**Kick-off: buildable four-wheel robot car**

A regional education authority is tendering for a robot car that pupils from about ten years old build, drive and rebuild in technology lessons. It is to be a monster truck with four driven wheels, front steering, two lamps and a cab. Pupils drive it by infrared handset or by commands that they have stored in it. We plan for 3,000 a year.

**It must fit what the schools own**
- Their construction plates have M3 clearance holes at 10 mm pitch, the first row 5 mm from the edge, and one extra row through the middle. Plates must be reusable in other builds.
- It runs at 6 V on AA cells. Lithium packs are not allowed.
- Ready to drive, with the wheels at any steering angle, it fits a storage bay 400 mm deep, 360 mm wide and 230 mm high.

**What it must do**
- Weigh no more than 1.6 kg with cells.
- Carry 3 N on an open deck behind the cab.
- Reach 0.35 m/s on a level floor with fresh cells.
- Climb a 1 in 8 ramp with that load, without overloading the drive.
- Straddle a block 35 mm high.
- Turn round inside a circle of 1.6 m, measured over the tyres.
- Drive through a 45-minute lesson on one set of cells.

**What it must survive**
- A hand pressing with 20 N on the bonnet or roof, or 10 N on a side.
- A pupil stalling any wheel or the steering by hand.
- Dusty classroom floors at 10 to 30 °C.

**Building and care**
- Pupils assemble it with a screwdriver and a small spanner. Small, delicate mechanisms arrive finished.
- Cells are changed without dismantling the body.
- One switch cuts all power.

---

**1. Loads first**

My mass tally is wheels 575 g, knuckles 175, rod and horn 15, chassis 535, body 260, boards and packs 270: 1.83 kg. That is over the target, so I size for the real figure. With the 3 N load the truck weighs about 21 N.

- Ramp: 2.6 N of slope and about 1.0 N of rolling drag give 3.6 N. On a 64 mm radius that is 3.6 × 0.064 / 4 = 0.058 N m a wheel.
- Hand on the middle of the bonnet's front edge: about 19 N of the 20 N reaches the front axle. With 9 N of standing weight, each front wheel carries 14 N. This sizes the knuckles.
- Hand at the bonnet's front corner, 60 mm off the middle of a 234 mm track: up to 19 × (1/2 + 60/234) + 4.5 = 19 N on one wheel. This decides the motor brackets' steel.

**2. A chassis of kit plates**

A moulded tub would need fewer screws, but could not be rebuilt into anything else. Aluminium plates would do the job, but would lie bare under the circuit boards. I choose 1.6 mm FR4, which insulates and is drilled and routed like a bare circuit board, with no hard tooling. Three 80 × 120 plates make the floor, and three more the rear deck, back wall and bonnet. Hexagon posts 45 mm long carry the decks. Steel brackets join the body.

**3. Wheel size comes from the block**

The gearmotor's output lies 15.4 mm above its strip, and the steering pins hang lowest. With 128 mm tyres they clear the floor by 39.3 mm. A 110 mm tyre would leave 30 mm and fail.

**4. A gearmotor at every wheel**

One central motor would need shafts with joints through the steered wheels. Four equal gearmotors avoid that, at the price of two that swing with the steering.

- A size 130 motor drives four stages of 10 to 36 teeth, module 0.4: 3.6⁴ = 168 to 1.
- Rated torque is 0.7 mN m × 168 × 0.9⁴ = 0.077 N m, against the 0.058 needed. Stall gives 0.28 N m.
- At 65 rpm unloaded the truck would run 0.44 m/s. Rolling drag brings that to about 0.41.
- At stall the last mesh carries 0.28 / 0.0072 = 39 N on a 4.3 mm face, about 65 MPa at the pinion's tooth root and 75 at the wheel's. That is too much for acetal, so this pair is bronze on brass. The earlier gears are acetal and nylon, placed so that unlike plastics meet.
- The 6 mm output shaft runs in a sintered bush 10 mm long. A pull on the wheel ends on the bush and a push on a steel shim, so neither reaches the other gears.
- The gearmotor hangs on two brackets. Shared evenly, the 14 N load gives 14 × 52 / 2 = 364 N mm at a bracket's first foot hole, or 167 MPa in 1.5 mm steel. The output lies nearer to one bracket, which may see up to 241 MPa, and 241 × 19 / 14 = 327 MPa with the hand at a corner. DC01 may yield under these loads, so the motor brackets are S420MC, which holds 420 MPa and can be bent to an inner radius of half its thickness. In 1 mm the corner load would give 736 MPa, and the bracket would bend.

**5. Steering without free tilt**

Each knuckle is two FR4 strips with the gearmotor between them. A single pivot in one thin plate would let the wheel lean, so each knuckle has two, 47 mm apart: a kingpin in the doubled front deck, and a lower pin in an axle strip. The 14 N load then puts 14 × 52 / 47 = 15.5 N sideways on each pivot, and a hand at the bonnet's corner 19 × 52 / 47 = 21 N.

- The truck's weight rests on the kingpin's hexagon. The lower pin's hexagon clears its strip by 0.5 mm.
- A second lower pin runs in an arc slot, whose ends stop the wheel at 25° toe-in and 21° toe-out. The control software, still to be written, is to stop 2° earlier.
- A track rod joins the knuckles. A standard servo moves it through a slotted horn, because the 20 mm horn and the 30 mm steering arms swing on different arcs.
- Turning the wheels at standstill drags each tyre on a 52 mm arm: 0.8 × 4.5 N × 0.052 = 0.19 N m. Through the 20 mm horn and the 30 mm arms, both need 2 × 0.19 × 20 / 30 = 0.25 N m at the servo. Beside the running motors it can give 0.7 briefly, but its fuse holds the current for only 0.2. Steering should therefore happen while rolling, which the software has yet to ensure.

**6. Two battery packs**

A stalled drive pulls a shared pack down and resets the logic. Four AA cells on the floor feed motors and servo; four on the cab's back wall feed logic, receiver and lamps. One switch is to cut both, and each motor and the servo is to get its own resettable fuse against a stall by hand. The boards in the model carry only sockets so far, neither switch nor fuses.

The servo's 6 V plug is of a smaller series than the 5 V plugs, so they can't be swapped. The front motor leads rise over their gearmotors and move with the knuckles before they cross to the driver board.

**7. Sides that come off**

Each side is held by two screws in clinch nuts, so no loose nut falls into the cab. Behind it lie the processor's plugs. Cells inside the cab would need a side off at every change, so their pack sits on the outer face of the back wall. There the receiver and the screws at the edge leave 62 mm: with its cells lying across, the pack takes 58, but upright it would take 62.4. Its holder is drilled 30 × 50 mm to suit the plate. The floor cells are reached between the wheels, with 32 mm between holder and side plate.

**Making, at 3,000 trucks a year**

- Kit plates and strips: bare FR4 boards, drilled and routed, black mask.
- Shield, banners, fins: phenolic laminate, drilled, routed and lacquered white.
- Brackets: DC01 steel, the eight motor brackets S420MC, stamped and nickel plated. There are 24 a truck, 72,000 a year, which pays for dies. They share one rule: inner bend radius half the thickness.
- Gear cases, rims, hubs, plastic gears, servo horn, grommets, caps and domes: injection moulded, with draft on the deep pieces.
- Tyres: natural rubber moulded over a core, glued to the rim.
- Steering pins: turned from 7 mm brass hexagon.
- Third pinion and output gear: turned and hobbed; the output shaft's flats are milled.
- Processor, driver, receiver and lamp boards: FR4, etched, placed and soldered.
- Bought: motors, servo, cells and holders, bushes, gear pins, posts, screws, connectors.

**Assembly**

1. The factory builds the gearmotors, solders their leads through the rear window and snaps in the grommets.
2. Bolt the floor plates and stiffeners together. Add rear gearmotors, floor pack and driver boards.
3. Fit axle strip, servo, horn and posts.
4. Stand both knuckles in the axle strip, lower the front deck over the kingpins, and screw on the caps.
5. Add the track rod, then the rear deck and processor board.
6. Add front plate, lamps, back wall, bonnet and cab, sides and shield.
7. Fit shims, hubs and wheels. One central screw holds each wheel.

**Check against the brief**

| Target | Verdict |
|---|---|
| Kit holes | Met by the kit plates: 3.2 mm holes at 10 mm pitch, the first row 5 mm from the edge, and a middle row. The knuckle strips, axle strip and trim plates leave the pattern in places, and the front deck, doublers and track rod have 4.8 mm pivot holes instead of some M3 ones |
| 6 V, AA cells | Met: 4 × 1.5 V in series in each pack |
| Bay 400 × 360 × 230 mm | Met: about 332 × 318 × 205 at the steering stops |
| 1.6 kg | Missed: 1.83 kg estimated. The second set of cells alone is 92 g. 230 g must come off, first from the wheels, the heaviest entry in my tally; how thin tyres and rims can be before the truck sags too low for the 35 mm block, and what the chassis must then give up, has to be worked out |
| 3 N on the rear deck | To be tested |
| 0.35 m/s | Met by calculation: 0.41 |
| 1 in 8 ramp | Met on torque: 0.058 of 0.077 N m. Whether each motor's 0.25 A fuse holds the current on the ramp has still to be worked out |
| 35 mm block | To be tested: 39.3 mm, less the tyres' sag |
| 1.6 m circle | To be tested: about 1.3 m from the mean wheel angle, 1.55 m if the inner wheel governs |
| 45 minutes | To be tested: 0.8 A × 0.75 h = 0.6 Ah from the floor pack |
| 20 N and 10 N hand loads | To be tested: with the hand at a corner of the bonnet a motor bracket reaches up to 327 MPa, against the 420 that its steel holds. The tight bend is still to be tried in that steel |
| Stalls | To be tested: a fuse for each drive. With fresh cells a stalled motor draws 0.73 A and its fuse trips at 0.5; the servo draws 1.5 × 4.2 / 6 = 1.05 A, barely over its fuse's 1 A. Run-down cells give less, so the fuses must be sized again for them |
| Assembly by pupils | Met for the screwdriver: every screw has a cross recess, also the battery holders' four countersunk ones, which with hexagon sockets would need a 2 mm key. A flat spanner for the 5, 5.5, 6 and 7 mm hexagons must still be drawn and added to the box. Gearmotors arrive finished |
| Cell change | Met for the cab pack, which lies open on the outside of the back wall: the deck behind its cells leaves 140 − 85 = 55 mm for a hand, and no screw is undone. Floor pack to be tested with children's hands |
| One switch | To be tested, once the processor board's circuit is built |
| Dust, 10 to 30 °C | To be tested: the gear cases are closed, but the steering pins run dry and open |
| Handset and stored commands | To be tested, once the software is written |

**Weak spots**

- The rod ends lie inboard of the kingpins and ahead of them, so in a bend the outer wheel turns 23° and the inner 19°. That is the wrong way round for clean rolling, and the tyres scrub. This stays open: the rod ends must move outboard of the kingpins, and their room beside the tyres has to be worked out.
- There is no suspension; the tyres alone give.
- Wheel speed is open loop and falls as the cells run down.

The model below still has the full 1.83 kg. I hold back its release until that is put right.

design.py (build123d, millimetres) builds the pieces and their assembly, and ends with product, the parts list, where each made piece names the folder of its shop programs. Its other words: bodies: what moves as one, the first standing still; joins: how the copies of a body hold; joints: a tree, each at 0 in the pose drawn; stops: copies that meet at the end of a range; loops: pins that close a linkage; couples: gears, screws, belts and cables; rolls: how it runs on the floor; cables: drawn only; order: each copy with the way it comes from, and how far; show: about six seconds of the product at work; along: threaded on before the wire is fixed; carries: the load of its use; yearly: how many are made in a year; spec: the ratings, loads, sizes and flows of such a product; drives: what moves each axis. Part 1 of 3:

FILE: design.py
import functools
import math
from collections import defaultdict, namedtuple

from build123d import *

# The nose points to -x, the truck's left side is -y, and the origin lies on the floor midway between the axles.

# ---- Kit plates: bare circuit boards under a black mask
PLATE_T = 1.6
PITCH = 10
HOLE = 3.2  # clears M3
PIVOT_HOLE = 4.8  # for the steering's journals
PLATE_R = 2
MAIN_PLATE = (80, 120)
HALF_PLATE = (40, 120)
SIDE_PLATE = (80, 60)
FRONT_DECK = (40, 140)
TRACK_ROD = (20, 160)
LONG_STRIP = (80, 20)
SHORT_STRIP = (60, 20)
KNUCKLE_STRIP = (70, 20)
KNUCKLE_ROWS = (-30, -25, -15, -5, 5, 15, 25, 30)
DOUBLER = (40, 20)
AXLE_MIDDLE, AXLE_ARMS = (30, 80), (25, 140)  # the strip under the nose plate that carries the lower pivots

# ---- Trim plates: corners as (along, up, radius), and holes
SHIELD_HALF = [(0, -39.5, 12), (22, -32, 6), (40, 49, 13)]
SHIELD_EYE, SHIELD_EYE_UP = 10, 9
SHIELD_HOLES = [(5, -5), (5, 20), (14, 9), (15, 39), (15, -23)]
BANNER_OUTLINE = [(-49, -4.5, 4), (45, -4.5, 2), (45, 25, 5), (32, 25, 6), (24, 28.5, 14), (13, 25, 8), (-20, 25, 5)]
BANNER_HOLES = [(x, 0) for x in range(-40, 41, PITCH)] + [(x, 10) for x in range(-30, 41, PITCH)] + [(x, 20) for x in range(-20, 41, PITCH)] + [(-25, 15)]
FIN_FOOT = [(35, 26), (44, 24), (44, 5), (14, 5), (9, 26), (4, 35), (8, 38), (1, 42)]
FIN_FRONT = [(1, 47), (14, 63), (34, 74)]
FIN_BACK = [(36.5, 72), (34, 49)]
FIN_HOLES = [(20, 10), (30, 10), (40, 10), (20, 20), (30, 20), (40, 20)]

# ---- Steel brackets; holes are measured from the outer corner
SHEET_T = 1
MOTOR_SHEET_T = 1.5  # the motor brackets carry the wheels
BEND_RATIO = 0.5  # inner radius to thickness
BRACKET_W = 10
BRACKET_END = 4.5  # last hole to the end of a leg
BRACKET_R = 1
ANGLE_HOLES = (7, 12, 17)
MOTOR_BRACKET_W = 9
MOTOR_FOOT_HOLES = (7, 17)
MOTOR_RISE = 15.4  # output axis above the strip that carries the gearmotor
SCREEN_ANGLE = 62
OBTUSE_HOLES = (5.8, 15.8)
CAB_FOOT_HOLES = (12, 22)
CAB_LEG_HOLES = (30.4, 40.4)
SIDE_BRACKET_W, SIDE_BRACKET_ROWS = 17, (-5, 5)  # joins a side's rear end to the back wall

# ---- Wheel
TYRE_R = 64
TYRE_W = 56
SIDEWALL_R = 43  # where the casing is widest
TREAD_DEPTH = 3
TYRE_WALL = 1.4
TREAD_BARS = 15
TREAD_ANGLE = 23  # the running face is a zone of a sphere, so many degrees to each side
RIB_IN, RIB_OUT, RIB_H = 7.4, 11.6, 1.7
MIDDLE_LUG = [(-8.3, 7.9), (-8.3, 4.8), (0, -4.8), (0, -7.9), (8.3, -7.9), (8.3, -4.8), (0, 4.8), (0, 7.9)]  # (round the tyre, across)
SHOULDER_LUG = [(-15.5, -11.1), (-15.5, -12), (-4.2, -22), (-4.2, -30), (4.2, -30), (4.2, -21), (-6, -12), (-6, -11.1)]
SHOULDER_LEAD = 15  # degrees by which a shoulder lug leads the middle one
RIM_R = 36.5
RIM_W = 49
RIM_WALL = 1.5
BEAD_R = 34.5
BEAD_W = 3
SPOKES = 6
SPOKE_W = 12.5
WINDOW_R = 22
DISH_Z = 13.5  # face of the spokes at the barrel, from the wheel's middle plane
HEX_AF = 12  # the usual 12 mm hexagon seat of model-car wheels
HEX_DEPTH = 6
SEAT_FILLET, HEX_CORNER_R, HEX_CHAMFER = 0.8, 1, 0.8  # the hub's corners and end clear the fillets of the rim's seat
WHEEL_FLOOR = 2
HUB_D = 32
HUB_T = 2
HUB_BELL_D = 14.6  # inside; it covers the gearmotor's bearing

# ---- Gearmotor: the output is the z axis, and the ears lie on z = 0
CASE_L, CASE_W, CASE_WALL = 40, 20, 1.2
CASE_FILLET = 0.5  # where the walls meet floor, roof and ears; it stays clear of the output gear's tips and the brackets' edges
CASE_MID = -11
CASE_BACK = -27.5
EAR_L, EAR_T, EAR_PITCH, EAR_ROW = 57, 2.5, 50, 10
FRAME_T = 1.6
GEAR_ROOF = 17.6
CASE_SCREWS = [(CASE_MID + x, y) for x in (-17.5, 17.5) for y in (-7.5, 7.5)]
CASE_BOSS_D, CASE_CORING = 4.4, 17
MODULE = 0.4
PINION_TEETH, WHEEL_TEETH = 10, 36
PROFILE_SHIFT = 0.35
BACKLASH = 0.06  # all taken off the wheels, which leaves the pinions a tip land of a third of the module
CENTRES = MODULE * (PINION_TEETH + WHEEL_TEETH) / 2
STAGE = WHEEL_TEETH / PINION_TEETH
GEAR_FACES = (1.3, 1.7, 3.7)
GEAR_1_Z, GEAR_2_Z, GEAR_3_Z, OUTPUT_Z, GEAR_TOP = 4.6, 6.4, 8.6, 12.9, 17.2
END_FLOAT = 0.1
SECOND_GAP = 0.3  # between second gear and output gear: more than the shaft's end float
GEAR_HUB_D, SECOND_PINION_L = 3.2, 3.9
SPLINE_D, SPLINE_ROOT_D, SPLINE_PRESS = 4.6, 3.9, 0.06  # the third pinion's teeth, turned down, key it in the third gear
WEB_T, WEB_D = 2, (7.4, 10.6)
PIN_D, PIN_L = 1.5, 18
PIN_PRESS, PIN_END_GAP = 0.05, 0.3  # both pins are pressed into the frame, and the idler's far end into the cover
GEAR_BORE, METAL_BORE = 1.6, 1.55  # moulded, and drilled
SHAFT_D, SHAFT_FLATS = 6, 5
OUTPUT_SHAFT_D = SHAFT_D - 0.04
OUTPUT_PIN_DEPTH, OUTPUT_THREAD, OUTPUT_DRILL = 4.4, 6.5, 8.5
PINION_Z, PINION_L, PINION_BORE = 4.4, 3.5, 1.97
BUSH_D, BUSH_L, BUSH_SEAT, BUSH_LIP = 10, 10, 9.94, 1
SHIM_D, SHIM_T = 12, 0.5
BUSH_Z = GEAR_TOP + END_FLOAT  # a pull on the wheel goes through the output gear into the bush
SHIM_Z = BUSH_Z + BUSH_L + BUSH_LIP  # a push goes through the hub and the shim into the cover
FLAT_Z, SHAFT_END = SHIM_Z + SHIM_T, 36.5
HUB_FACE_Z = FLAT_Z + END_FLOAT
CAN_D, CAN_FLATS, CAN_L, CAN_CAP = 20.1, 15.1, 25, 5  # size 130 motor
MOTOR_X = -2 * CENTRES
MOTOR_SHAFT_D, MOTOR_BOSS_D = 2, 6.1
TERMINAL_X, TERMINAL_L = 6.6, 3
LEAD_WINDOW = (18, 6)  # in the shell's floor: it bares both terminals, and passes the lead's plug
GROMMET_BORE, GROMMET_FLANGE, GROMMET_FLANGE_T, GROMMET_BARB, GROMMET_BARB_T = 1.1, 1, 0.6, 0.35, 0.6
MOTOR_PAD, MOTOR_PAD_PITCH = (3, 1), (8, 8.8)
FLANGE_Z = 26
WHEEL_Z = 45  # the wheel's middle plane
DRAFT = 0.6

# ---- Steering
PIVOT_AF = 7  # the pins are turned from hexagon bar
JOURNAL_D, PIVOT_FLOAT = PIVOT_HOLE - 0.1, 0.2
KINGPIN = (4.1, JOURNAL_D, 2 * PLATE_T + PIVOT_FLOAT)  # the hexagon's height, and the journal's diameter and length
LOWER_PIN = (2.7, JOURNAL_D, 5)  # the journal stays in the axle strip when a load bends the front deck up
ROD_PIN = (10.5, JOURNAL_D, PLATE_T + PIVOT_FLOAT)
STEERING_PIN = (3, 5.8, 4.5)
CORNER_D, CORNER_CHAMFER = 8.2, 0.7  # the hexagon's corners are chamfered from this circle
M3_CORE, END_CHAMFER = 2.5, 0.3
CAP_AF, CAP_H = 6, 6.7
CAP_BORE, CAP_DEPTH = 2.4, 5.8
HORN_SLOT, HORN_W, HORN_T, HORN_HUB_D = (18, 23), 12, 2.5, 14
STOP_SLOT_W = 5.5

# ---- Lamp
DOME_D, DOME_L, DOME_CROWN, DOME_WALL = 33, 22, 3.5, 1.5
DOME_SCREW_R = 12.5
NOTCH_W, NOTCH_H = 11, 8
NOTCH_LEAN = 4  # the mould's halves shut on each other along the notch's edges
DOME_EAR, DOME_GUSSET = 4, 16
LENS_Z, LENS_STEP = 18, 0.3  # the seam between barrel and lens
CHEEK_R, CHEEK_T, CHEEK_H = 18.5, 1.3, 8  # two ribs beside the outer notch

# ---- Circuit boards: outline, screw holes, and sockets as name: (poles, x, y, turn)
BOARD_T = 1.6
PROCESSOR_BOARD = (80, 60)
PROCESSOR_HOLES = [(x, y) for x in range(-35, 36, PITCH) for y in (-25, 25)]
PROCESSOR_SOCKETS = {"left lamp": (3, -35, -12, 90), "servo": (3, -35, 0, 90), "right lamp": (3, -35, 12, 90), "front driver": (6, -26, -10, 90), "rear driver": (6, -26, 10, 90), "motor pack": (2, -17.5, -17, 0), "logic pack": (2, -8.5, -17, 0), "receiver": (3, 24, -17, 0)}
DRIVER_BOARD = (30, 60)
DRIVER_HOLES = [(x, y) for x in (-10, 10) for y in (-25, 25)]
DRIVER_SOCKETS = {"motor a": (2, 0, -21, 0), "motor b": (2, 0, 21, 0), "control": (6, -10.5, 0, 90)}
RECEIVER_BOARD = (40, 60)
RECEIVER_HOLES = [(x, y) for x in (-15, 15) for y in range(-25, 26, PITCH)]
RECEIVER_SOCKETS = {"lead": (3, -6, -10, 90)}
LAMP_TAB_W, LAMP_TAB_HOLES = 10, (-22, -32)
LAMP_SOCKET_X, LAMP_PINS_X = 8.5, 6.3

# ---- Bought parts
POST_AF, POST_STUD = 5, 6
BOARD_POST, SHIELD_POST, SERVO_POST, KNUCKLE_POST, DECK_POST = 7, 12, 27, 33, 45
NUT_H = 2.4
WASHER_T, LOCK_WASHER_T = 0.5, 0.8
WHEEL_WASHER_D, WHEEL_WASHER_T = 9, 0.8  # ISO 7093 M3: it spans the hub's hollow, and clamps the rim's floor on the hexagon's end
PIVOT_SCREWS, FORMING_L = (14, 20), 4.9  # they run through a tapped pin as any M3 screw, and their last turns form the thread in the cap
SUNK_HEAD_D, SUNK_HEAD_H = 6.3, 1.65  # ISO 7046 M3
CLINCH_HOLE = 4.22
SPACER_L = 8
Series = namedtuple("Series", "name pitch ends width height mated pin")
XH = Series("XH", 2.5, 4.9, 5.75, 7, 9.8, 0.64)  # JST XH connectors
PH = Series("PH", 2, 3.9, 4.5, 6, 8, 0.5)  # JST PH, for the servo alone: no 5 V lead fits its 6 V socket
CELL_D, CELL_L, CELL_BAY, CELL_PITCH = 14.3, 50.3, 14.6, 15.4  # IEC LR6
FLOOR_HOLDER = (108, 32, 2, 2)  # length, width, cells side by side, cells in line
CAB_HOLDER = (57.7, 62, 4, 1)
HOLDER_H, HOLDER_WALL, HOLDER_FLOOR, STRAP_T = 14.8, 1.2, 2, 0.3
WIRE_D = 1.2  # 26 AWG
FLOOR_HOLDER_HOLES = [(-25, -10), (25, 10)]
CAB_HOLDER_HOLES = [(-15, -25), (15, 25)]
SERVO_L, SERVO_W, SERVO_UP, SERVO_DOWN, SERVO_NOSE = 40.4, 20, 10, 26.7, 10.1  # standard-size hobby servo
SERVO_EARS, SERVO_EAR_T, SERVO_HOLES, SERVO_HOLE = 54.5, 2.5, (49.5, 10), 4.4
SERVO_COLLAR, SERVO_SPLINE_TOP, SERVO_THREAD = 11.6, 15.4, 4.8
SERVO_SPLINE_D, SERVO_SPLINE_ROOT_D, SERVO_TEETH = 5.9, 5.4, 25
HORN_TOP = SERVO_SPLINE_TOP + 1.9

# ---- Layout of the truck
AXLE_Z = TYRE_R
MOTOR_STRIP_Z = AXLE_Z - MOTOR_RISE  # top of the strips under the gearmotors; at full lock the front ones pass over the nose plate
FLOOR_Z = MOTOR_STRIP_Z - PLATE_T  # top of the two cross plates
NOSE_Z = FLOOR_Z - PLATE_T
NOSE_X, MID_X, AFT_X = -70, 10, 90
FRONT_DECK_X, REAR_DECK_X, TAIL_X = -70, 70, 120
FRONT_DECK_Z = NOSE_Z + DECK_POST + PLATE_T
REAR_DECK_Z = FLOOR_Z + DECK_POST + PLATE_T
FRONT_POSTS = [(x, s * y) for x, y in ((-85, 25), (-85, 35), (-65, 25)) for s in (-1, 1)]
REAR_POSTS = [(x, s * y) for x, y in ((35, 55), (95, 25)) for s in (-1, 1)]
KINGPIN_X, KINGPIN_Y = -85, 65
STEER_ARM, STEER_INSET = 30, 10  # the rod end lies so far ahead of the kingpin, and inboard of it
ROD_SPAN = 2 * (KINGPIN_Y - STEER_INSET)
STEER = 8.5
SERVO_LOCK = 30  # to each side of straight ahead; the program ends it 2 degrees of the wheels short of the stops
TOE_IN, TOE_OUT = 25, 21  # each knuckle's stops; the linkage brings both knuckles there together
STOP_PIN = (10, 10)  # behind the kingpin, and inboard of it
SERVO_X = -90  # middle of its four posts
KNUCKLE_MOTOR_X = 5  # middle of the gearmotor's ears, behind the kingpin
REAR_MOTOR_X, REAR_MOTOR_Y = 80, 55  # the brackets' outer screws lie at this y
FLOOR_PACK_X = -5
FRONT_DRIVER_X, REAR_DRIVER_X = -45, 115
BONNET_X = -40
SIDE_X = -20
SIDE_BRACKET_X = -55
FRONT_PLATE_X = -77  # its back
FRONT_BRACKET_Y = 35
CAB_Y = 55  # line of the screws that hold windscreen and roof
CAB_BRACKET_Y = 45
BANNER_X = 15
LAMP_Y = 57
RECEIVER_Y = -30
CAB_PACK_Y = 20  # between the receiver and the screws at the wall's edge
WHEEL_TURN = {"front left": (0, 7.6), "front right": (20, 6), "rear left": (24, 7.3), "rear right": (0, 0)}

UP = (Align.CENTER, Align.CENTER, Align.MIN)
DOWN = (Align.CENTER, Align.CENTER, Align.MAX)


def polar(r, angle):
    return r * math.cos(math.radians(angle)), r * math.sin(math.radians(angle))


# ======== Plates


def rows(length):
    """The kit's hole rows across a length: every 10 mm, and one more through the middle."""
    return sorted([0, *range(PITCH // 2 - length // 2, length // 2, PITCH)])


def grid(size, along=None):
    """The holes of a kit plate. The wide plates have none in the very middle."""
    return [(x, y) for x in along or rows(size[0]) for y in rows(size[1]) if x or y or min(size) <= 20]


def kit_plate(size, along=None, pivots=()):
    with BuildPart() as plate:
        with BuildSketch():
            RectangleRounded(*size, PLATE_R)
            with Locations(*grid(size, along)):
                Circle(HOLE / 2, mode=Mode.SUBTRACT)
            if pivots:
                with Locations(*pivots):
                    Circle(PIVOT_HOLE / 2, mode=Mode.SUBTRACT)
        extrude(amount=PLATE_T)
    return plate.part


def make_main_plate():
    return kit_plate(MAIN_PLATE)


def make_half_plate():
    return kit_plate(HALF_PLATE)


def make_side_plate():
    return kit_plate(SIDE_PLATE)


def make_front_deck():
    return kit_plate(FRONT_DECK, pivots=[(KINGPIN_X - FRONT_DECK_X, s * KINGPIN_Y) for s in (-1, 1)])


def make_track_rod():
    return kit_plate(TRACK_ROD, pivots=[(PITCH / 2, s * ROD_SPAN / 2) for s in (-1, 1)])


def make_long_strip():
    return kit_plate(LONG_STRIP)


def make_short_strip():
    return kit_plate(SHORT_STRIP)


def make_knuckle_strip():
    return kit_plate(KNUCKLE_STRIP, KNUCKLE_ROWS)


def make_doubler():
    return kit_plate(DOUBLER, pivots=[(KINGPIN_X - FRONT_DECK_X, PITCH / 2)])


def make_axle_strip():
    """Its front edge lies on x = 0. Each arm has the hole of a lower pivot, and a slot whose ends stop the knuckle."""
    pivot_x, front = PITCH / 2, (Align.MIN, Align.CENTER)
    radius, straight = math.hypot(*STOP_PIN), math.degrees(math.atan2(STOP_PIN[1], STOP_PIN[0]))
    play = math.degrees((STOP_SLOT_W - JOURNAL_D) / 2 / radius)
    with BuildPart() as strip:
        with BuildSketch() as outline:
            Rectangle(*AXLE_MIDDLE, align=front)
            Rectangle(*AXLE_ARMS, align=front)
            fillet(outline.vertices(), PLATE_R)
            with Locations(*[(x, y) for x in range(PITCH // 2, AXLE_MIDDLE[0], PITCH) for y in rows(AXLE_MIDDLE[1])]):
                Circle(HOLE / 2, mode=Mode.SUBTRACT)
            with Locations(*[(pivot_x, s * KINGPIN_Y) for s in (-1, 1)]):
                Circle(PIVOT_HOLE / 2, mode=Mode.SUBTRACT)
            for s in (-1, 1):
                with BuildLine(mode=Mode.PRIVATE):
                    swing = CenterArc((pivot_x, s * KINGPIN_Y), radius, -s * (straight - TOE_IN + play), -s * (TOE_IN + TOE_OUT - 2 * play))
                SlotArc(swing, STOP_SLOT_W, mode=Mode.SUBTRACT)
        extrude(amount=PLATE_T)
    return strip.part


def trim_plate(corners, holes, eye=None):
    with BuildPart() as plate:
        with BuildSketch() as outline:
            Polygon(*[c[:2] for c in corners], align=None)
            for x, y, r in corners:
                fillet(outline.vertices().sort_by_distance((x, y, 0))[0], r)
            with Locations(*holes):
                Circle(HOLE / 2, mode=Mode.SUBTRACT)
            if eye:
                with Locations((0, SHIELD_EYE_UP)):
                    Circle(eye / 2, mode=Mode.SUBTRACT)
        extrude(amount=PLATE_T)
    return plate.part


def make_shield():
    corners = SHIELD_HALF + [(-x, y, r) for x, y, r in SHIELD_HALF[:0:-1]]
    return trim_plate(corners, [(s * x, y) for x, y in SHIELD_HOLES for s in (-1, 1)], SHIELD_EYE)


def make_banner():
    return trim_plate(BANNER_OUTLINE, BANNER_HOLES)


def make_fin():
    with BuildPart() as fin:
        with BuildSketch() as outline:
            with BuildLine():
                Polyline(*FIN_FOOT, FIN_FRONT[0])
                ThreePointArc(*FIN_FRONT)
                Line(FIN_FRONT[-1], FIN_BACK[0])
                ThreePointArc(*FIN_BACK, FIN_FOOT[0])
            make_face()
            fillet(outline.vertices(), 1.1)
            with Locations(*FIN_HOLES):
                Circle(HOLE / 2, mode=Mode.SUBTRACT)
        extrude(amount=PLATE_T, dir=(0, 0, 1))
    return fin.part


# ======== Brackets

MOTOR_LEG_HOLES = (MOTOR_RISE - EAR_ROW / 2, MOTOR_RISE + EAR_ROW / 2)
near_hole, mid_hole, far_hole = ANGLE_HOLES


def bracket(width, angle, foot_holes, leg_holes, sheet=SHEET_T, foot_d=HOLE, leg_rows=(0,)):
    """A strip bent up by an angle about the y axis. The outer corner is the origin, and the foot lies on z = 0 toward +x."""
    leg = Vector(-math.cos(math.radians(angle)), 0, math.sin(math.radians(angle)))
    inward = Vector(leg.Z, 0, -leg.X)
    outer_r = (1 + BEND_RATIO) * sheet
    start = outer_r * math.tan(math.radians(angle / 2))
    with BuildPart() as strip:
        for plane, holes, across, d in ((Plane.XY, foot_holes, (0,), foot_d), (Plane((0, 0, 0), x_dir=leg, z_dir=inward), leg_holes, leg_rows, HOLE)):
            with BuildSketch(plane) as flat:
                with Locations((start, 0)):
                    Rectangle(holes[-1] + BRACKET_END - start, width, align=(Align.MIN, Align.CENTER))
                fillet(flat.vertices().group_by(Axis.X)[-1], BRACKET_R)
                with Locations(*[(h, y) for h in holes for y in across]):
                    Circle(d / 2, mode=Mode.SUBTRACT)
            extrude(amount=sheet)
        with BuildSketch(Plane((start, 0, sheet / 2), x_dir=(0, 1, 0), z_dir=(1, 0, 0))):
            Rectangle(width, sheet)
        revolve(axis=Axis((start, 0, outer_r), (0, 1, 0)), revolution_arc=angle)
    return strip.part


def make_angle_bracket():
    return bracket(BRACKET_W, 90, ANGLE_HOLES, ANGLE_HOLES)


def make_motor_bracket():
    return bracket(MOTOR_BRACKET_W, 90, MOTOR_FOOT_HOLES, MOTOR_LEG_HOLES, MOTOR_SHEET_T)


def make_obtuse_bracket():
    return bracket(BRACKET_W, SCREEN_ANGLE, OBTUSE_HOLES, OBTUSE_HOLES)


def make_cab_bracket():
    return bracket(BRACKET_W, 90, CAB_FOOT_HOLES, CAB_LEG_HOLES)


def make_side_bracket():
    return bracket(SIDE_BRACKET_W, 90, [mid_hole], [near_hole], foot_d=CLINCH_HOLE, leg_rows=SIDE_BRACKET_ROWS)


def make_bonnet_bracket():
    """An angle bracket whose foot takes a clinch nut."""
    return bracket(BRACKET_W, 90, [far_hole], [near_hole, far_hole], foot_d=CLINCH_HOLE)


# ======== Wheel: the axis is z, the middle plane z = 0, and the outer face looks to +z

BEAD_OUT = RIM_W / 2 - RIM_WALL
BEAD_IN = BEAD_OUT - BEAD_W


def casing_line(inset):
    """Sidewalls, shoulders and crown of the tyre's casing, set in from its outer face."""
    side, crown = TYRE_W / 2 - 0.5 - inset, TYRE_R - TREAD_DEPTH - inset
    shoulder = (crown - 3.5 + 0.05 * inset, 17 - 0.4 * inset)
    for s in (1, -1):
        ThreePointArc((SIDEWALL_R, s * side), (52 - 0.6 * inset, s * (24.3 - 0.8 * inset)), (shoulder[0], s * shoulder[1]))
    ThreePointArc(shoulder, (crown, 0), (shoulder[0], -shoulder[1]))
    return side


def tyre_room(wall):
    """The air inside a tyre with such a wall."""
    with BuildPart() as room:
        with BuildSketch(Plane.XZ):
            with BuildLine():
                side = casing_line(wall)
                Polyline((SIDEWALL_R, side), (RIM_R + 0.3, BEAD_IN), (0, BEAD_IN), (0, -BEAD_IN), (RIM_R + 0.3, -BEAD_IN), (SIDEWALL_R, -side))
            make_face()
        revolve(axis=Axis.Z)
    return room.part


def tread_band(drop):
    """The ring that the tread is cut from: its outside is the running face, lowered by drop."""
    with BuildPart() as band:
        with BuildSketch(Plane.XZ):
            with BuildLine():
                crown = CenterArc((0, 0), TYRE_R - drop, -TREAD_ANGLE, 2 * TREAD_ANGLE)
                Polyline(crown @ 0, (53, -TYRE_W / 2), (SIDEWALL_R + 1, 0.8 - TYRE_W / 2), (SIDEWALL_R + 1, TYRE_W / 2 - 0.8), (53, TYRE_W / 2), crown @ 1)
            make_face()
        revolve(axis=Axis.Z)
    return band.part


def tread_lug(outline, side, lead):
    """A lug that stands so many degrees round the tyre; side -1 gives its twin on the other half."""
    with BuildPart() as lug:
        with BuildSketch(Plane.YZ.offset(40)):
            Polygon(*[(side * t, -side * v) for t, v in outline], align=None)
        extrude(amount=TYRE_R, dir=(1, 0, 0))
        add(tread_band(0), rotation=(0, 0, 180), mode=Mode.INTERSECT)
    return Rot(0, 0, side * lead) * lug.part


def make_tyre():
    seat = BEAD_R + 0.05
    lugs = [tread_lug(MIDDLE_LUG, 1, 0), tread_lug(SHOULDER_LUG, 1, SHOULDER_LEAD), tread_lug(SHOULDER_LUG, -1, SHOULDER_LEAD)]
    with BuildPart() as ribs:
        with Locations((0, 0, RIB_IN), (0, 0, -RIB_OUT)):
            Cylinder(TYRE_R + 1, RIB_OUT - RIB_IN, align=UP)
        add(tread_band(TREAD_DEPTH - RIB_H), mode=Mode.INTERSECT)
    with BuildPart() as tyre:
        with BuildSketch(Plane.XZ):
            with BuildLine():
                side = casing_line(0)
                bead = [(SIDEWALL_R, side), (SIDEWALL_R - 1.5, side), (RIM_R + 0.8, side - 2), (RIM_R + 0.3, BEAD_OUT), (seat, BEAD_OUT)]
                Polyline(*bead, *[(r, -z) for r, z in bead[::-1]])
            make_face()
        revolve(axis=Axis.Z)
        add(ribs.part)
        with PolarLocations(0, TREAD_BARS, start_angle=2):
            add(lugs)
        add(tyre_room(TYRE_WALL), mode=Mode.SUBTRACT)
    return tyre.part


def dish(drop):
    """All that lies under the face of the spokes, lowered by drop."""
    with BuildPart() as under:
        with BuildSketch(Plane.XZ):
            Polygon((0, -40), (BEAD_R - 0.5, -40), (BEAD_R - 0.5, DISH_Z - drop), (28.5 + 0.3 * drop, DISH_Z - drop), (10 + 0.3 * drop, 0.5 - drop), (0, 0.5 - drop), align=None)
        revolve(axis=Axis.Z)
    return under.part


def wedge(inset):
    """One of the raised wedges between the spokes, set in from its outer faces."""
    apex = SPOKE_W + 2 * inset - 2
    end = WINDOW_R - inset
    with BuildPart() as boss:
        with BuildSketch(Plane.XY.offset(-5)):
            Polygon((apex, 0), (end, -(end - apex) * math.tan(math.pi / SPOKES)), (end, (end - apex) * math.tan(math.pi / SPOKES)), align=None)
        extrude(amount=DISH_Z + 6, taper=DRAFT)
        split(bisect_by=Plane((WINDOW_R, 0, DISH_Z + 0.6 - 1.1 * inset), z_dir=(-0.4, 0, 1)), keep=Keep.BOTTOM)
    return boss.part


def window(grow, low, high, taper):
    """The opening between two spokes, from a wedge out to the barrel."""
    near, far = WINDOW_R - grow, BEAD_R + 4
    half = lambda x: (x - SPOKE_W - 1 + 2 * grow) * math.tan(math.pi / SPOKES)
    with BuildPart() as opening:
        with BuildSketch(Plane.XY.offset(low)):
            Polygon((near, -half(near)), (far, -half(far)), (far, half(far)), (near, half(near)), align=None)
        extrude(amount=high - low, taper=taper)
    return opening.part


def rim_bore():
    """The inside of the barrel, narrowest at the spokes."""
    r, slope = BEAD_R - RIM_WALL - 0.4, math.tan(math.radians(DRAFT))
    with BuildPart() as bore:
        with BuildSketch(Plane.XZ):
            Polygon((0, -RIM_W / 2), (r + 1.2, -RIM_W / 2), (r + (RIM_W / 2 + DISH_Z) * slope, 0.8 - RIM_W / 2), (r, DISH_Z - 1), (r + 0.3, RIM_W / 2 - 1), (r + 1.2, RIM_W / 2), (0, RIM_W / 2), align=None)
        revolve(axis=Axis.Z)
    return bore.part


def hexagon_seat():
    """The room that the hub's hexagon takes in the rim, round in all its corners."""
    with BuildPart() as seat:
        with BuildSketch(Plane.XY.offset(0.5 - WHEEL_FLOOR)):
            RegularPolygon(HEX_AF / 2 + 0.03, 6, major_radius=False)
        extrude(amount=-HEX_DEPTH, taper=-DRAFT)
        fillet(seat.edges() - seat.edges().group_by(Axis.Z)[0], SEAT_FILLET)
    return seat.part


def make_rim():
    with BuildPart() as spokes:
        add(dish(0))
        with PolarLocations(0, SPOKES):
            add(wedge(0))
        with BuildPart(mode=Mode.SUBTRACT):
            add(dish(WHEEL_FLOOR))
            with PolarLocations(0, SPOKES):
                add(wedge(RIM_WALL))
        with PolarLocations(0, SPOKES):
            add(window(0, -5, DISH_Z + 5, -DRAFT), mode=Mode.SUBTRACT)
        with BuildSketch(Plane.XY.offset(0.5 - WHEEL_FLOOR)):
            Circle(HEX_AF / 2 + 2.6)
        extrude(amount=-HEX_DEPTH, taper=DRAFT)
        add(hexagon_seat(), mode=Mode.SUBTRACT)
        with Locations((0, 0, 0.5 - WHEEL_FLOOR - HEX_DEPTH)):
            Cone(HEX_AF / 2 + 1.2, HEX_AF / 2, 0.8, align=UP, mode=Mode.SUBTRACT)  # lead-in
        Cylinder(HOLE / 2 + 0.1, 10, mode=Mode.SUBTRACT)
    with BuildPart() as rim:
        half = [(BEAD_R, BEAD_IN - 1.7), (BEAD_R + 1.5, BEAD_IN - 1.3), (BEAD_R + 1.5, BEAD_IN - 0.1), (BEAD_R, BEAD_IN - 0.05), (BEAD_R, BEAD_OUT), (RIM_R, BEAD_OUT + 0.05), (RIM_R, RIM_W / 2 - 0.6), (RIM_R - 0.7, RIM_W / 2), (0, RIM_W / 2)]
        with BuildSketch(Plane.XZ):
            Polygon(*half, *[(r, -z) for r, z in half[::-1]], align=None)
        revolve(axis=Axis.Z)
        add(rim_bore(), mode=Mode.SUBTRACT)
        add(spokes.part)
    return rim.part


def flatted(diameter, flats):
    with BuildSketch() as section:
        Circle(diameter / 2)
        Rectangle(diameter + 1, flats, mode=Mode.INTERSECT)
    return section.sketch


HUB_END = WHEEL_Z + 0.5 - WHEEL_FLOOR


def make_hub():
    """In the gearmotor's coordinates. The floor of its bell is the wheel's inward thrust face."""
    bell_r, bell_top = HUB_BELL_D / 2, HUB_FACE_Z + HUB_T
    with BuildPart() as hub:
        with Locations((0, 0, FLANGE_Z)):
            Cylinder(HUB_D / 2, HUB_T, align=UP)
            Cone(bell_r + HUB_T, bell_r + HUB_T - 0.2, bell_top - FLANGE_Z, align=UP)
            Cone(bell_r + 0.1, bell_r, HUB_FACE_Z - FLANGE_Z, align=UP, mode=Mode.SUBTRACT)
        with BuildPart() as spigot:
            with BuildSketch(Plane.XY.offset(bell_top)):
                RegularPolygon(HEX_AF / 2 + 0.09, 6, major_radius=False)
            extrude(amount=HUB_END - bell_top, taper=DRAFT)
            fillet(spigot.edges().group_by(Axis.Z)[1], HEX_CORNER_R)
        chamfer(hub.edges().group_by(Axis.Z)[-1], HEX_CHAMFER)
        with BuildSketch(Plane.XY.offset(SHAFT_END)):
            add(flatted(SHAFT_D + 0.04, SHAFT_FLATS + 0.04))
        extrude(amount=FLAT_Z - SHAFT_END, mode=Mode.SUBTRACT)
        with Locations((0, 0, HUB_FACE_Z)):
            Cone(SHAFT_D / 2 + 0.5, SHAFT_FLATS / 2 - 0.1, 0.8, align=UP, mode=Mode.SUBTRACT)  # lead-in
        with Locations((0, 0, SHAFT_END + 2.5)):
            Cone(3.4, 3.5, HUB_END - SHAFT_END - 2.5, align=UP, mode=Mode.SUBTRACT)
            Cylinder(HOLE / 2 + 0.1, 6, mode=Mode.SUBTRACT)
    return hub.part


# ======== Gearmotor


@functools.cache
def gear_outline(teeth):
    """Involute teeth of 20 degrees with full round roots, one of them on +x. Pinions are shifted out, and wheels in by as much."""
    shift, thinning = (PROFILE_SHIFT, 0) if teeth == PINION_TEETH else (-PROFILE_SHIFT, BACKLASH)
    pitch, alpha = MODULE * teeth / 2, math.radians(20)
    base, tip, root = pitch * math.cos(alpha), pitch + MODULE * (1 + shift), pitch - MODULE * (1.25 - shift)
    thick = MODULE * (math.pi / 2 + 2 * shift * math.tan(alpha)) - thinning
    involute = lambda a: math.tan(a) - a
    half = lambda r: math.degrees(thick / 2 / pitch + involute(alpha) - involute(math.acos(min(base / r, 1))))
    flank = (base, (2 * base + tip) / 3, tip)
    with BuildSketch() as outline:
        with BuildLine():
            for k in range(teeth):
                at, gap = 360 * k / teeth, 360 * (k + 0.5) / teeth
                for s in (-1, 1):
                    ThreePointArc(*[polar(r, at + s * half(r)) for r in flank])
                Line(polar(tip, at - half(tip)), polar(tip, at + half(tip)))
                ThreePointArc(polar(base, at + half(base)), polar(root, gap), polar(base, 2 * gap - at - half(base)))
        make_face()
    return outline.sketch


def stepped_gear(face, height, hub=None):
    """A wheel on z = 0 with its pinion above it. hub: the two ends of a plain hub that stands out from both."""
    with BuildPart() as gear:
        extrude(gear_outline(WHEEL_TEETH), face, dir=(0, 0, 1))
        extrude(gear_outline(PINION_TEETH), height, dir=(0, 0, 1))
        if hub:
            with Locations((0, 0, hub[0])):
                Cylinder(GEAR_HUB_D / 2, hub[1] - hub[0], align=UP)
        Cylinder(GEAR_BORE / 2, 4 * height, mode=Mode.SUBTRACT)
    return gear.part


def make_first_gear():
    return stepped_gear(GEAR_FACES[0], GEAR_3_Z - GEAR_1_Z - END_FLOAT)


def make_second_gear():
    return stepped_gear(GEAR_FACES[1], GEAR_FACES[1] + SECOND_PINION_L, (GEAR_1_Z - GEAR_2_Z, OUTPUT_Z - SECOND_GAP - GEAR_2_Z))


def make_third_gear():
    """A wheel on z = 0, with a toothed bore for the third pinion."""
    with BuildPart() as gear:
        extrude(gear_outline(WHEEL_TEETH), GEAR_FACES[2], dir=(0, 0, 1))
        with BuildSketch():
            add(gear_outline(PINION_TEETH))
            Circle((SPLINE_D - SPLINE_PRESS) / 2, mode=Mode.INTERSECT)
            Circle(SPLINE_ROOT_D / 2)
        extrude(amount=GEAR_FACES[2], dir=(0, 0, 1), mode=Mode.SUBTRACT)
        with BuildSketch(Plane.XY.offset(WEB_T)):
            Circle(WEB_D[1] / 2)
            Circle(WEB_D[0] / 2, mode=Mode.SUBTRACT)
        extrude(amount=GEAR_FACES[2], mode=Mode.SUBTRACT)
    return gear.part


THIRD_TEETH_L, THIRD_PINION_L = GEAR_TOP - GEAR_3_Z, GEAR_ROOF - END_FLOAT - GEAR_3_Z


def make_third_pinion():
    """It stands on z = 0, in the third gear. At the stall torque a tooth carries 39 N on 4.3 mm: 65 MPa at its root, and 75 in the brass wheel."""
    tip = MODULE * (PINION_TEETH / 2 + 1 + PROFILE_SHIFT)
    with BuildPart() as pinion:
        with BuildSketch(Plane.XZ):
            Polygon((0, 0), (SPLINE_D / 2 - END_CHAMFER, 0), (SPLINE_D / 2, END_CHAMFER), (SPLINE_D / 2, GEAR_FACES[2]), (tip + 1, GEAR_FACES[2]), (tip + 1, THIRD_TEETH_L), (0, THIRD_TEETH_L), align=None)
        revolve(axis=Axis.Z)
        extrude(gear_outline(PINION_TEETH), THIRD_TEETH_L, dir=(0, 0, 1), mode=Mode.INTERSECT)
        Cylinder(GEAR_HUB_D / 2, THIRD_PINION_L, align=UP)
        Cylinder(METAL_BORE / 2, 3 * THIRD_PINION_L, mode=Mode.SUBTRACT)
    return pinion.part


def make_pinion():
    with BuildPart() as pinion:
        extrude(gear_outline(PINION_TEETH), PINION_L, dir=(0, 0, 1))
        Cylinder(PINION_BORE / 2, 3 * PINION_L, mode=Mode.SUBTRACT)
    return pinion.part


def make_output_gear():
    with BuildPart() as gear:
        with BuildSketch(Plane.XY.offset(OUTPUT_Z)):
            add(gear_outline(WHEEL_TEETH))
        extrude(amount=GEAR_TOP - OUTPUT_Z)
        with Locations((0, 0, GEAR_TOP)):
            Cylinder(OUTPUT_SHAFT_D / 2, SHAFT_END - GEAR_TOP, align=UP)
        chamfer(gear.edges().group_by(Axis.Z)[-1], END_CHAMFER)
        with Locations(*[(0, s * (SHAFT_FLATS / 2 + 1), FLAT_Z) for s in (-1, 1)]):
            Box(SHAFT_D, 2, SHAFT_END - FLAT_Z, align=UP, mode=Mode.SUBTRACT)
        with Locations((0, 0, SHAFT_END)):
            Cylinder(1.5, OUTPUT_THREAD, align=DOWN, mode=Mode.SUBTRACT)
            Cylinder(M3_CORE / 2, OUTPUT_DRILL, align=DOWN, mode=Mode.SUBTRACT)
        with Locations((0, 0, OUTPUT_Z)):
            Cylinder(METAL_BORE / 2, OUTPUT_PIN_DEPTH, align=UP, mode=Mode.SUBTRACT)
    return gear.part


def case_outline(inset=0.0):
    with BuildSketch() as outline:
        with Locations((CASE_MID, 0)):
            RectangleRounded(CASE_L - 2 * inset, CASE_W - 2 * inset, 2.5 - inset)
    return outline.sketch


def drafted(sketch, z0, z1, shrink):
    """A sketch carried from z0 to z1, with all its faces leaning in (1) or out (-1) for draft."""
    return extrude(Pos(0, 0, z0) * sketch, abs(z1 - z0), dir=(0, 0, math.copysign(1, z1 - z0)), taper=shrink * DRAFT, mode=Mode.PRIVATE)


def case_cup(z0, z1):
    """Shell or cover: open at z0, closed at z1."""
    way = math.copysign(1, z1 - z0)
    closed = -1 if way > 0 else 0
    with BuildPart() as room:
        add(drafted(case_outline(CASE_WALL), z0, z1 - way * CASE_WALL, 1))
        fillet(room.faces().sort_by(Axis.Z)[closed].edges(), CASE_FILLET)
        for x, y in CASE_SCREWS:
            with BuildSketch(Plane.XY.offset(z0)):
                with Locations((x, y)):
                    Circle(CASE_BOSS_D / 2)
            extrude(amount=z1 - z0, taper=-DRAFT, mode=Mode.SUBTRACT)
    with BuildPart() as cup:
        add(drafted(case_outline(), z0, z1, 1))
        fillet(cup.faces().sort_by(Axis.Z)[closed].edges(), 0.4)
        add(room.part, mode=Mode.SUBTRACT)
    return cup.part


CAN_BACK = EAR_T - CAN_L
CASE_FLOOR = CASE_BACK + CASE_WALL


def case_ears():
    """Both ears with their rounded roots, cut from a flange round the shell."""
    with BuildPart() as ears:
        add(drafted(case_outline(), EAR_T, CASE_BACK, 1))
        with Locations((CASE_MID, 0)):
            Box(EAR_L + 2, CASE_W + 2, EAR_T, align=UP)
        fillet(ears.faces().filter_by(Plane.XY).sort_by(Axis.Z)[1].inner_wires()[0].edges(), CASE_FILLET)
        with BuildSketch(Plane.XY.offset(EAR_T)):
            with Locations((CASE_MID, 0)):
                RectangleRounded(EAR_L, CASE_W - 2, 1.5)
                with GridLocations(EAR_PITCH, EAR_ROW / 2, 2, 3):
                    Circle(HOLE / 2, mode=Mode.SUBTRACT)
            add(case_outline(CASE_WALL / 3), mode=Mode.SUBTRACT)
        extrude(amount=-EAR_T - 2 * CASE_FILLET, mode=Mode.INTERSECT)
    return ears.part


def make_motor_shell():
    with BuildPart() as shell:
        add(case_cup(EAR_T, CASE_BACK))
        add(case_ears())
        with BuildSketch(Plane.XY.offset(CASE_FLOOR)):  # pads 0.2 behind the motor's end cap
            with Locations((MOTOR_X, 0)):
                with GridLocations(*MOTOR_PAD_PITCH, 2, 2):
                    Rectangle(*MOTOR_PAD)
        extrude(amount=CAN_BACK - 0.2 - CASE_FLOOR, taper=DRAFT)
        with BuildSketch(Plane.XY.offset(CASE_BACK)):
            with Locations((MOTOR_X, 0)):
                SlotOverall(*LEAD_WINDOW)
        extrude(amount=CASE_WALL, mode=Mode.SUBTRACT)
        with Locations(*[(x, y, EAR_T) for x, y in CASE_SCREWS]):
            Cone(0.81, 0.9, 9, align=DOWN, mode=Mode.SUBTRACT)
        with Locations(*[(x, y, CASE_BACK) for x, y in CASE_SCREWS]):  # the bosses are cored out from the back
            Cone(1.05, 0.88, CASE_CORING, align=UP, mode=Mode.SUBTRACT)
    return shell.part


def make_grommet():
    """It comes on the lead, grips both wires, and snaps into the shell's window from outside. The shell's back is z = 0."""
    grown = lambda more: [size + 2 * more for size in LEAD_WINDOW]
    with BuildPart() as grommet:
        with BuildSketch(Plane.XY.offset(CASE_WALL)):
            SlotOverall(*grown(GROMMET_BARB))
        extrude(amount=GROMMET_BARB_T)
        chamfer(grommet.edges().group_by(Axis.Z)[-1], GROMMET_BARB + 0.1)  # lead-in
        with BuildSketch():
            SlotOverall(*LEAD_WINDOW)
        extrude(amount=CASE_WALL)
        with BuildSketch():
            SlotOverall(*grown(GROMMET_FLANGE))
        extrude(amount=-GROMMET_FLANGE_T)
        with GridLocations(2 * TERMINAL_X, 1, 2, 1):
            Cylinder(GROMMET_BORE / 2, 4 * CASE_WALL, mode=Mode.SUBTRACT)
    return grommet.part


FRAME_TOP = EAR_T + FRAME_T
COVER_TOP = GEAR_ROOF + CASE_WALL
AXLE_PIN_Z = OUTPUT_Z + OUTPUT_PIN_DEPTH - PIN_END_GAP - PIN_L
IDLER_PIN_Z = EAR_T + 0.6
IDLER_SEAT = IDLER_PIN_Z + PIN_L + PIN_END_GAP - GEAR_ROOF


def pin_seat(depth):
    """Six-sided: the pin crushes the flats, and doesn't split the boss."""
    with BuildPart() as seat:
        with BuildSketch():
            RegularPolygon((PIN_D - PIN_PRESS) / 2, 6, major_radius=False)
        extrude(amount=depth)
    return seat.part


def make_gear_frame():
    with BuildPart() as frame:
        with BuildSketch(Plane.XY.offset(EAR_T)):
            add(case_outline())
        extrude(amount=FRAME_T)
        with Locations(*[(CASE_MID, s * (CAN_FLATS / 2 + 0.61), EAR_T - 2.5) for s in (-1, 1)]):  # rails that centre shell and cover, and hold the motor by its flats
            Box(28, 1.16, FRAME_T + 2.9, align=UP)
        with Locations((0, 0, FRAME_TOP), (-CENTRES, 0, FRAME_TOP)):
            Cylinder(GEAR_HUB_D / 2, GEAR_1_Z - FRAME_TOP - END_FLOAT, align=UP)
        with Locations((0, 0, EAR_T)):
            Cone(2, 2.1, EAR_T - AXLE_PIN_Z + 1, align=DOWN)
        with Locations((0, 0, AXLE_PIN_Z), (-CENTRES, 0, IDLER_PIN_Z)):
            add(pin_seat(PIN_L), mode=Mode.SUBTRACT)
        with Locations((MOTOR_X, 0, EAR_T)):
            Cylinder(MOTOR_BOSS_D / 2 + 0.05, FRAME_T, align=UP, mode=Mode.SUBTRACT)
        with Locations(*[(x, y, EAR_T) for x, y in CASE_SCREWS]):
            Cylinder(1.2, FRAME_T, align=UP, mode=Mode.SUBTRACT)
    return frame.part


def make_gear_cover():
    idler_top = GEAR_ROOF + IDLER_SEAT + CASE_WALL
    with BuildPart() as cover:
        add(case_cup(FRAME_TOP, COVER_TOP))
        with Locations((0, 0, COVER_TOP)):
            Cone(BUSH_D / 2 + 1.7, BUSH_D / 2 + 1.6, SHIM_Z - COVER_TOP, align=UP)
            with Locations((-CENTRES, 0)):
                Cone(2.1, 2, idler_top - COVER_TOP, align=UP)
        with BuildSketch(Plane.XY.offset(COVER_TOP)):  # a rib ties the two bosses
            Rectangle(CENTRES, CASE_WALL, align=(Align.MAX, Align.CENTER))
        extrude(amount=idler_top - COVER_TOP, taper=DRAFT)
        with Locations((0, 0, BUSH_Z)):
            Cylinder(BUSH_SEAT / 2, BUSH_L, align=UP, mode=Mode.SUBTRACT)
        with Locations((0, 0, GEAR_ROOF)):
            Cone(BUSH_D / 2 + 0.3, BUSH_D / 2 - 0.1, 0.4, align=UP, mode=Mode.SUBTRACT)  # lead-in
            Cylinder(SHAFT_D / 2 + 0.4, 2 * BUSH_L, align=UP, mode=Mode.SUBTRACT)
            with Locations((-CENTRES, 0)):
                add(pin_seat(IDLER_SEAT), mode=Mode.SUBTRACT)
                Cone(PIN_D / 2 + 0.35, PIN_D / 2 - 0.05, 0.4, align=UP, mode=Mode.SUBTRACT)
        with Locations(*[(x, y, FRAME_TOP) for x, y in CASE_SCREWS]):
            Cone(1.14, 1.29, COVER_TOP - FRAME_TOP, align=UP, mode=Mode.SUBTRACT)
    return cover.part


# ======== Steering pins and caps


def pivot_pin(height, journal_d, journal_l):
    """A hexagon on z = 0 with a journal above it, tapped through for the screw that clamps it to its plate."""
    with BuildPart() as pin:
        Cylinder(CORNER_D / 2, height, align=UP)
        chamfer(pin.edges().filter_by(GeomType.CIRCLE), CORNER_CHAMFER)
        with BuildSketch():
            RegularPolygon(PIVOT_AF / 2, 6, major_radius=False)
        extrude(amount=height, mode=Mode.INTERSECT)
        with Locations((0, 0, height)):
            Cylinder(journal_d / 2, journal_l, align=UP)
        chamfer(pin.edges().group_by(Axis.Z)[-1], END_CHAMFER)
        Cylinder(1.5, height + journal_l, align=UP, mode=Mode.SUBTRACT)
    return pin.part


def make_kingpin():
    """A knuckle's upper pivot. Deck and doubler run on the journal, and the truck's weight rests on the hexagon."""
    return pivot_pin(*KINGPIN)


def make_lower_pin():
    """Two hang under each knuckle, into the axle strip: the lower pivot, and the stop."""
    return pivot_pin(*LOWER_PIN)


def make_rod_pin():
    return pivot_pin(*ROD_PIN)


def make_steering_pin():
    """It hangs under the track rod, and runs in the horn's slot."""
    return pivot_pin(*STEERING_PIN)


def make_cap_nut():
    """It stands on z = 0, on the end of a journal, clear of the plate that runs there. The screw forms its own thread in the plain bore, and the nylon's grip locks it."""
    with BuildPart() as cap:
        with BuildSketch():
            RegularPolygon(CAP_AF / 2, 6, major_radius=False)
        extrude(amount=CAP_H, taper=DRAFT)
        fillet(cap.edges().group_by(Axis.Z)[-1], 0.6)
        Cylinder(CAP_BORE / 2, CAP_DEPTH, align=UP, mode=Mode.SUBTRACT)
        Cone(HOLE / 2, CAP_BORE / 2, 0.5, align=UP, mode=Mode.SUBTRACT)  # lead-in
    return cap.part


def serration(play=0.0):
    """The 25 V teeth of a standard servo's output, with a narrow land at each tip and root."""
    pitch, land = 360 / SERVO_TEETH, 0.8
    corners = [(SERVO_SPLINE_D, -land), (SERVO_SPLINE_D, land), (SERVO_SPLINE_ROOT_D, pitch / 2 - land), (SERVO_SPLINE_ROOT_D, pitch / 2 + land)]
    with BuildSketch() as teeth:
        Polygon(*[polar((d + play) / 2, k * pitch + angle) for k in range(SERVO_TEETH) for d, angle in corners], align=None)
    return teeth.sketch


def make_servo_horn():
    """A slotted arm toward +x, in the servo's coordinates; it mates with the 25-tooth spline of standard servos."""
    with BuildPart() as horn:
        with BuildSketch(Plane.XY.offset(HORN_TOP)):
            Circle(HORN_HUB_D / 2)
            with Locations((HORN_SLOT[1] / 2, 0)):
                SlotCenterToCenter(HORN_SLOT[1], HORN_W)
            with Locations((sum(HORN_SLOT) / 2, 0)):
                SlotCenterToCenter(HORN_SLOT[1] - HORN_SLOT[0], STEERING_PIN[1] + 0.2, mode=Mode.SUBTRACT)
        extrude(amount=-HORN_T)
        with Locations((0, 0, SERVO_COLLAR + 0.9)):
            Cylinder(SERVO_SPLINE_D / 2 + 1.8, 3, align=UP)
        with BuildSketch(Plane.XY.offset(SERVO_SPLINE_TOP)):
            add(serration(0.04))
        extrude(amount=SERVO_COLLAR - SERVO_SPLINE_TOP, mode=Mode.SUBTRACT)
        with Locations((0, 0, SERVO_SPLINE_TOP)):
            Cylinder(HOLE / 2, 4, align=UP, mode=Mode.SUBTRACT)
    return horn.part


# ======== Lamp


def dome_body(inset):
    r = DOME_D / 2 - inset
    lens = r - 0.35 - LENS_STEP
    with BuildPart() as body:
        with BuildSketch(Plane.XZ) as section:
            with BuildLine():
                Polyline((0, DOME_L + DOME_CROWN - inset), (0, 0), (r, 0), (r - 0.3, LENS_Z - inset), (r - 0.3 - LENS_STEP, LENS_Z - inset), (lens, DOME_L - 0.8 * inset))
                TangentArc((0, DOME_L + DOME_CROWN - inset), (lens, DOME_L - 0.8 * inset), tangent=(1, 0))
            make_face()
            fillet(section.vertices().sort_by_distance((r, DOME_L, 0))[0], 2.5 - inset)
        revolve(axis=Axis.Z)
    return body.part


def dome_notch():
    with BuildPart() as notch:
        with BuildSketch(Plane.YZ):
            Trapezoid(NOTCH_W + 0.6, NOTCH_H, 90 - NOTCH_LEAN, align=(Align.CENTER, Align.MIN))
        extrude(amount=DOME_D, both=True)
    return notch.part


def make_lamp_dome():
    """The rim stands on z = 0; the lead passes a notch at +x or -x."""
    with BuildPart() as dome:
        add(dome_body(0))
        with BuildPart():  # gussets above and below
            with BuildSketch():
                Rectangle(2.2, DOME_D + 2 * DOME_EAR)
            extrude(amount=DOME_GUSSET, taper=1)
            with BuildSketch(Plane.YZ):
                Trapezoid(DOME_D + 2 * DOME_EAR + 1, DOME_GUSSET, 71, align=(Align.CENTER, Align.MIN))
            extrude(amount=2, both=True, mode=Mode.INTERSECT)
        with BuildPart():  # cheeks
            with BuildSketch():
                with GridLocations(1, NOTCH_W + 0.6 + CHEEK_T + 0.2, 1, 2):
                    Rectangle(CHEEK_R, CHEEK_T, align=(Align.MIN, Align.CENTER))
            extrude(amount=CHEEK_H, taper=1)
            with BuildSketch(Plane.XZ):
                Trapezoid(2 * CHEEK_R + 1, CHEEK_H, 60, align=(Align.CENTER, Align.MIN))
            extrude(amount=NOTCH_W, both=True, mode=Mode.INTERSECT)
        add(dome_body(DOME_WALL), mode=Mode.SUBTRACT)
        with BuildPart():  # screw bosses
            with Locations((0, -DOME_SCREW_R), (0, DOME_SCREW_R)):
                Cone(2.8, 3.1, DOME_L + DOME_CROWN, align=UP)
            add(dome_body(DOME_WALL / 2), mode=Mode.INTERSECT)
        with Locations((0, -DOME_SCREW_R), (0, DOME_SCREW_R)):
            Cone(1.25, 1.08, DOME_L - 5, align=UP, mode=Mode.SUBTRACT)
            Cone(1.65, 1.55, 6, align=UP, mode=Mode.SUBTRACT)
        add(dome_notch(), mode=Mode.SUBTRACT)
    return dome.part


# ======== Circuit boards, bare


def bare_board(size, holes):
    with BuildPart() as board:
        with BuildSketch():
            RectangleRounded(*size, PLATE_R)
            with Locations(*holes):
                Circle(HOLE / 2, mode=Mode.SUBTRACT)
        extrude(amount=BOARD_T)
    return board.part

def make_processor_board():
    return bare_board(PROCESSOR_BOARD, PROCESSOR_HOLES)


def make_driver_board():
    return bare_board(DRIVER_BOARD, DRIVER_HOLES)


def make_receiver_board():
    return bare_board(RECEIVER_BOARD, RECEIVER_HOLES)


LAMP_HOLES = [(x, 0) for x in LAMP_TAB_HOLES] + [(0, -DOME_SCREW_R), (0, DOME_SCREW_R)]


def make_lamp_board():
    with BuildPart() as board:
        with BuildSketch() as outline:
            Circle(DOME_D / 2)
            Rectangle(PITCH / 2 - LAMP_TAB_HOLES[-1], LAMP_TAB_W, align=(Align.MAX, Align.CENTER))
            fillet(outline.vertices().filter_by(lambda v: v.X < 0 and abs(v.Y) > 1), PLATE_R)
            with Locations(*LAMP_HOLES):
                Circle(HOLE / 2, mode=Mode.SUBTRACT)
        extrude(amount=BOARD_T)
    return board.part


# ======== Bought parts


def pan_screw(d, length, head, high, point):
    with BuildPart() as screw:
        with BuildSketch(Plane.XZ):
            with BuildLine():
                Polyline((0.28 * head, high), (0, high), (0, -length), (point[0] / 2, -length), (d / 2, point[1] - length), (d / 2, 0), (head / 2, 0), (head / 2, 0.42 * high))
                TangentArc((head / 2, 0.42 * high), (0.28 * head, high), tangent=(-0.1, 1))
            make_face()
        revolve(axis=Axis.Z)
        for turn in (0, 90):  # cross recess
            with BuildSketch(Plane.XZ.rotated((0, 0, turn))):
                Polygon((-0.27 * head, high), (-0.08 * head, 0.3 * high), (0.08 * head, 0.3 * high), (0.27 * head, high), align=None)
            extrude(amount=0.06 * head, both=True, mode=Mode.SUBTRACT)
    return screw.part


def make_screw(length):
    """ISO 7045 M3, and the thread-forming screws that have the same head."""
    return pan_screw(3, length, 5.6, 2.4, (2.3, 0.36))


def make_tapping_screw(d, length):
    return pan_screw(d, length, 1.9 * d, 0.83 * d, (0.18 * d, 0.8 * d))


def make_sunk_screw():
    """ISO 7046 M3 x 8, with a cross recess."""
    with BuildPart() as screw:
        Cylinder(1.5, 8, align=DOWN)
        chamfer(screw.edges().group_by(Axis.Z)[0], END_CHAMFER)
        Cone(1.5, SUNK_HEAD_D / 2, SUNK_HEAD_H, align=DOWN)
        for turn in (0, 90):
            with BuildSketch(Plane.XZ.rotated((0, 0, turn))):
                Polygon((-1.6, 0), (-0.45, -1.7), (0.45, -1.7), (1.6, 0), align=None)
            extrude(amount=0.34, both=True, mode=Mode.SUBTRACT)
    return screw.part


def hexagon(flats, length):
    """Hexagon bar with turned ends, on z = 0."""
    with BuildPart() as bar:
        Cylinder(0.59 * flats, length, align=UP)
        chamfer(bar.edges().filter_by(GeomType.CIRCLE), 0.08 * flats)
        with BuildSketch():
            RegularPolygon(flats / 2, 6, major_radius=False)
        extrude(amount=length, mode=Mode.INTERSECT)
    return bar.part


def make_nut():
    """ISO 4032 M3."""
    with BuildPart() as nut:
        add(hexagon(5.5, NUT_H))
        Cylinder(1.5, 3 * NUT_H, mode=Mode.SUBTRACT)
    return nut.part


def post_depth(length):
    return min(length - 1.5, 7)


def make_post(length):
    """Male-female hexagon standoff: the stud points down from z = 0."""
    with BuildPart() as post:
        add(hexagon(POST_AF, length))
        with Locations((0, 0, length)):
            Cylinder(1.5, post_depth(length), align=DOWN, mode=Mode.SUBTRACT)
        Cylinder(1.5, POST_STUD, align=DOWN)
        chamfer(post.edges().group_by(Axis.Z)[0], 0.3)
    return post.part


def ring(bore, outside, length, edge=0.0):
    with BuildPart() as part:
        Cylinder(outside / 2, length, align=UP)
        if bore:
            Cylinder(bore / 2, 3 * length, mode=Mode.SUBTRACT)
        if edge:
            chamfer(part.edges().filter_by(GeomType.CIRCLE), edge)
    return part.part


def make_washer():
    return ring(HOLE, 7, WASHER_T)


def make_wheel_washer():
    return ring(HOLE, WHEEL_WASHER_D, WHEEL_WASHER_T)


def make_shim():
    return ring(SHAFT_D, SHIM_D, SHIM_T)


def make_lock_washer():
    """DIN 127 B, pressed flat; it stands 1.6 high when free."""
    with BuildPart() as washer:
        add(ring(3.6, 6.2, LOCK_WASHER_T))
        with Locations(Location((3.1, 0, LOCK_WASHER_T / 2), (30, 0, 0))):
            Box(3.1, 0.25, 4 * LOCK_WASHER_T, mode=Mode.SUBTRACT)
    return washer.part


def make_clinch_nut():
    with BuildPart() as nut:
        Cylinder(6.3 / 2, 1.5, align=UP)
        Cylinder(CLINCH_HOLE / 2, 0.9, align=DOWN)
        Cylinder(1.5, 6, mode=Mode.SUBTRACT)
    return nut.part


def make_spacer():
    return ring(HOLE, 6, SPACER_L, 0.2)


def make_bush():
    return ring(SHAFT_D, BUSH_D, BUSH_L, 0.3)


def make_gear_pin():
    return ring(0, PIN_D, PIN_L, 0.15)


def make_cell():
    with BuildPart() as cell:
        add(ring(0, CELL_D, CELL_L - 1.2, 0.4))
        Cylinder(2.55, CELL_L, align=UP)
    return cell.part


def make_motor():
    """The can's front lies on z = 0."""
    with BuildPart() as motor:
        extrude(flatted(CAN_D, CAN_FLATS), CAN_CAP - CAN_L)
        fillet(motor.faces().sort_by(Axis.Z)[-1].edges(), 0.9)
        extrude(flatted(CAN_D - 1, CAN_FLATS - 1), -CAN_L)
        Cylinder(MOTOR_BOSS_D / 2, FRAME_T, align=UP)
        Cylinder(MOTOR_SHAFT_D / 2 + 0.02, 5.2, mode=Mode.SUBTRACT)
        with Locations((0, 0, -CAN_L)):
            Cylinder(MOTOR_BOSS_D / 2, TERMINAL_L / 2, align=DOWN)
            with Locations((-TERMINAL_X, 0), (TERMINAL_X, 0)):
                Box(0.4, 2, TERMINAL_L, align=DOWN)
    return motor.part


def make_motor_shaft():
    with BuildPart() as shaft:
        with Locations((0, 0, -2.5)):
            Cylinder(MOTOR_SHAFT_D / 2, 11.5, align=UP)
        chamfer(shaft.edges().group_by(Axis.Z)[-1], 0.2)
    return shaft.part


def make_capacitor():
    """A ceramic disc that lies behind the motor, with its legs on the two terminals."""
    with BuildPart() as capacitor:
        with Locations((0, 5.4, 0)):
            Cylinder(2, 2)
        with Locations(Location((0, 5.4, 0), (0, 90, 0))):
            Cylinder(0.25, 2 * TERMINAL_X + 1.4)
        with Locations(*[Location((s * (TERMINAL_X + 0.45), 2.3, 0), (90, 0, 0)) for s in (-1, 1)]):
            Cylinder(0.25, 6.6)
    return capacitor.part
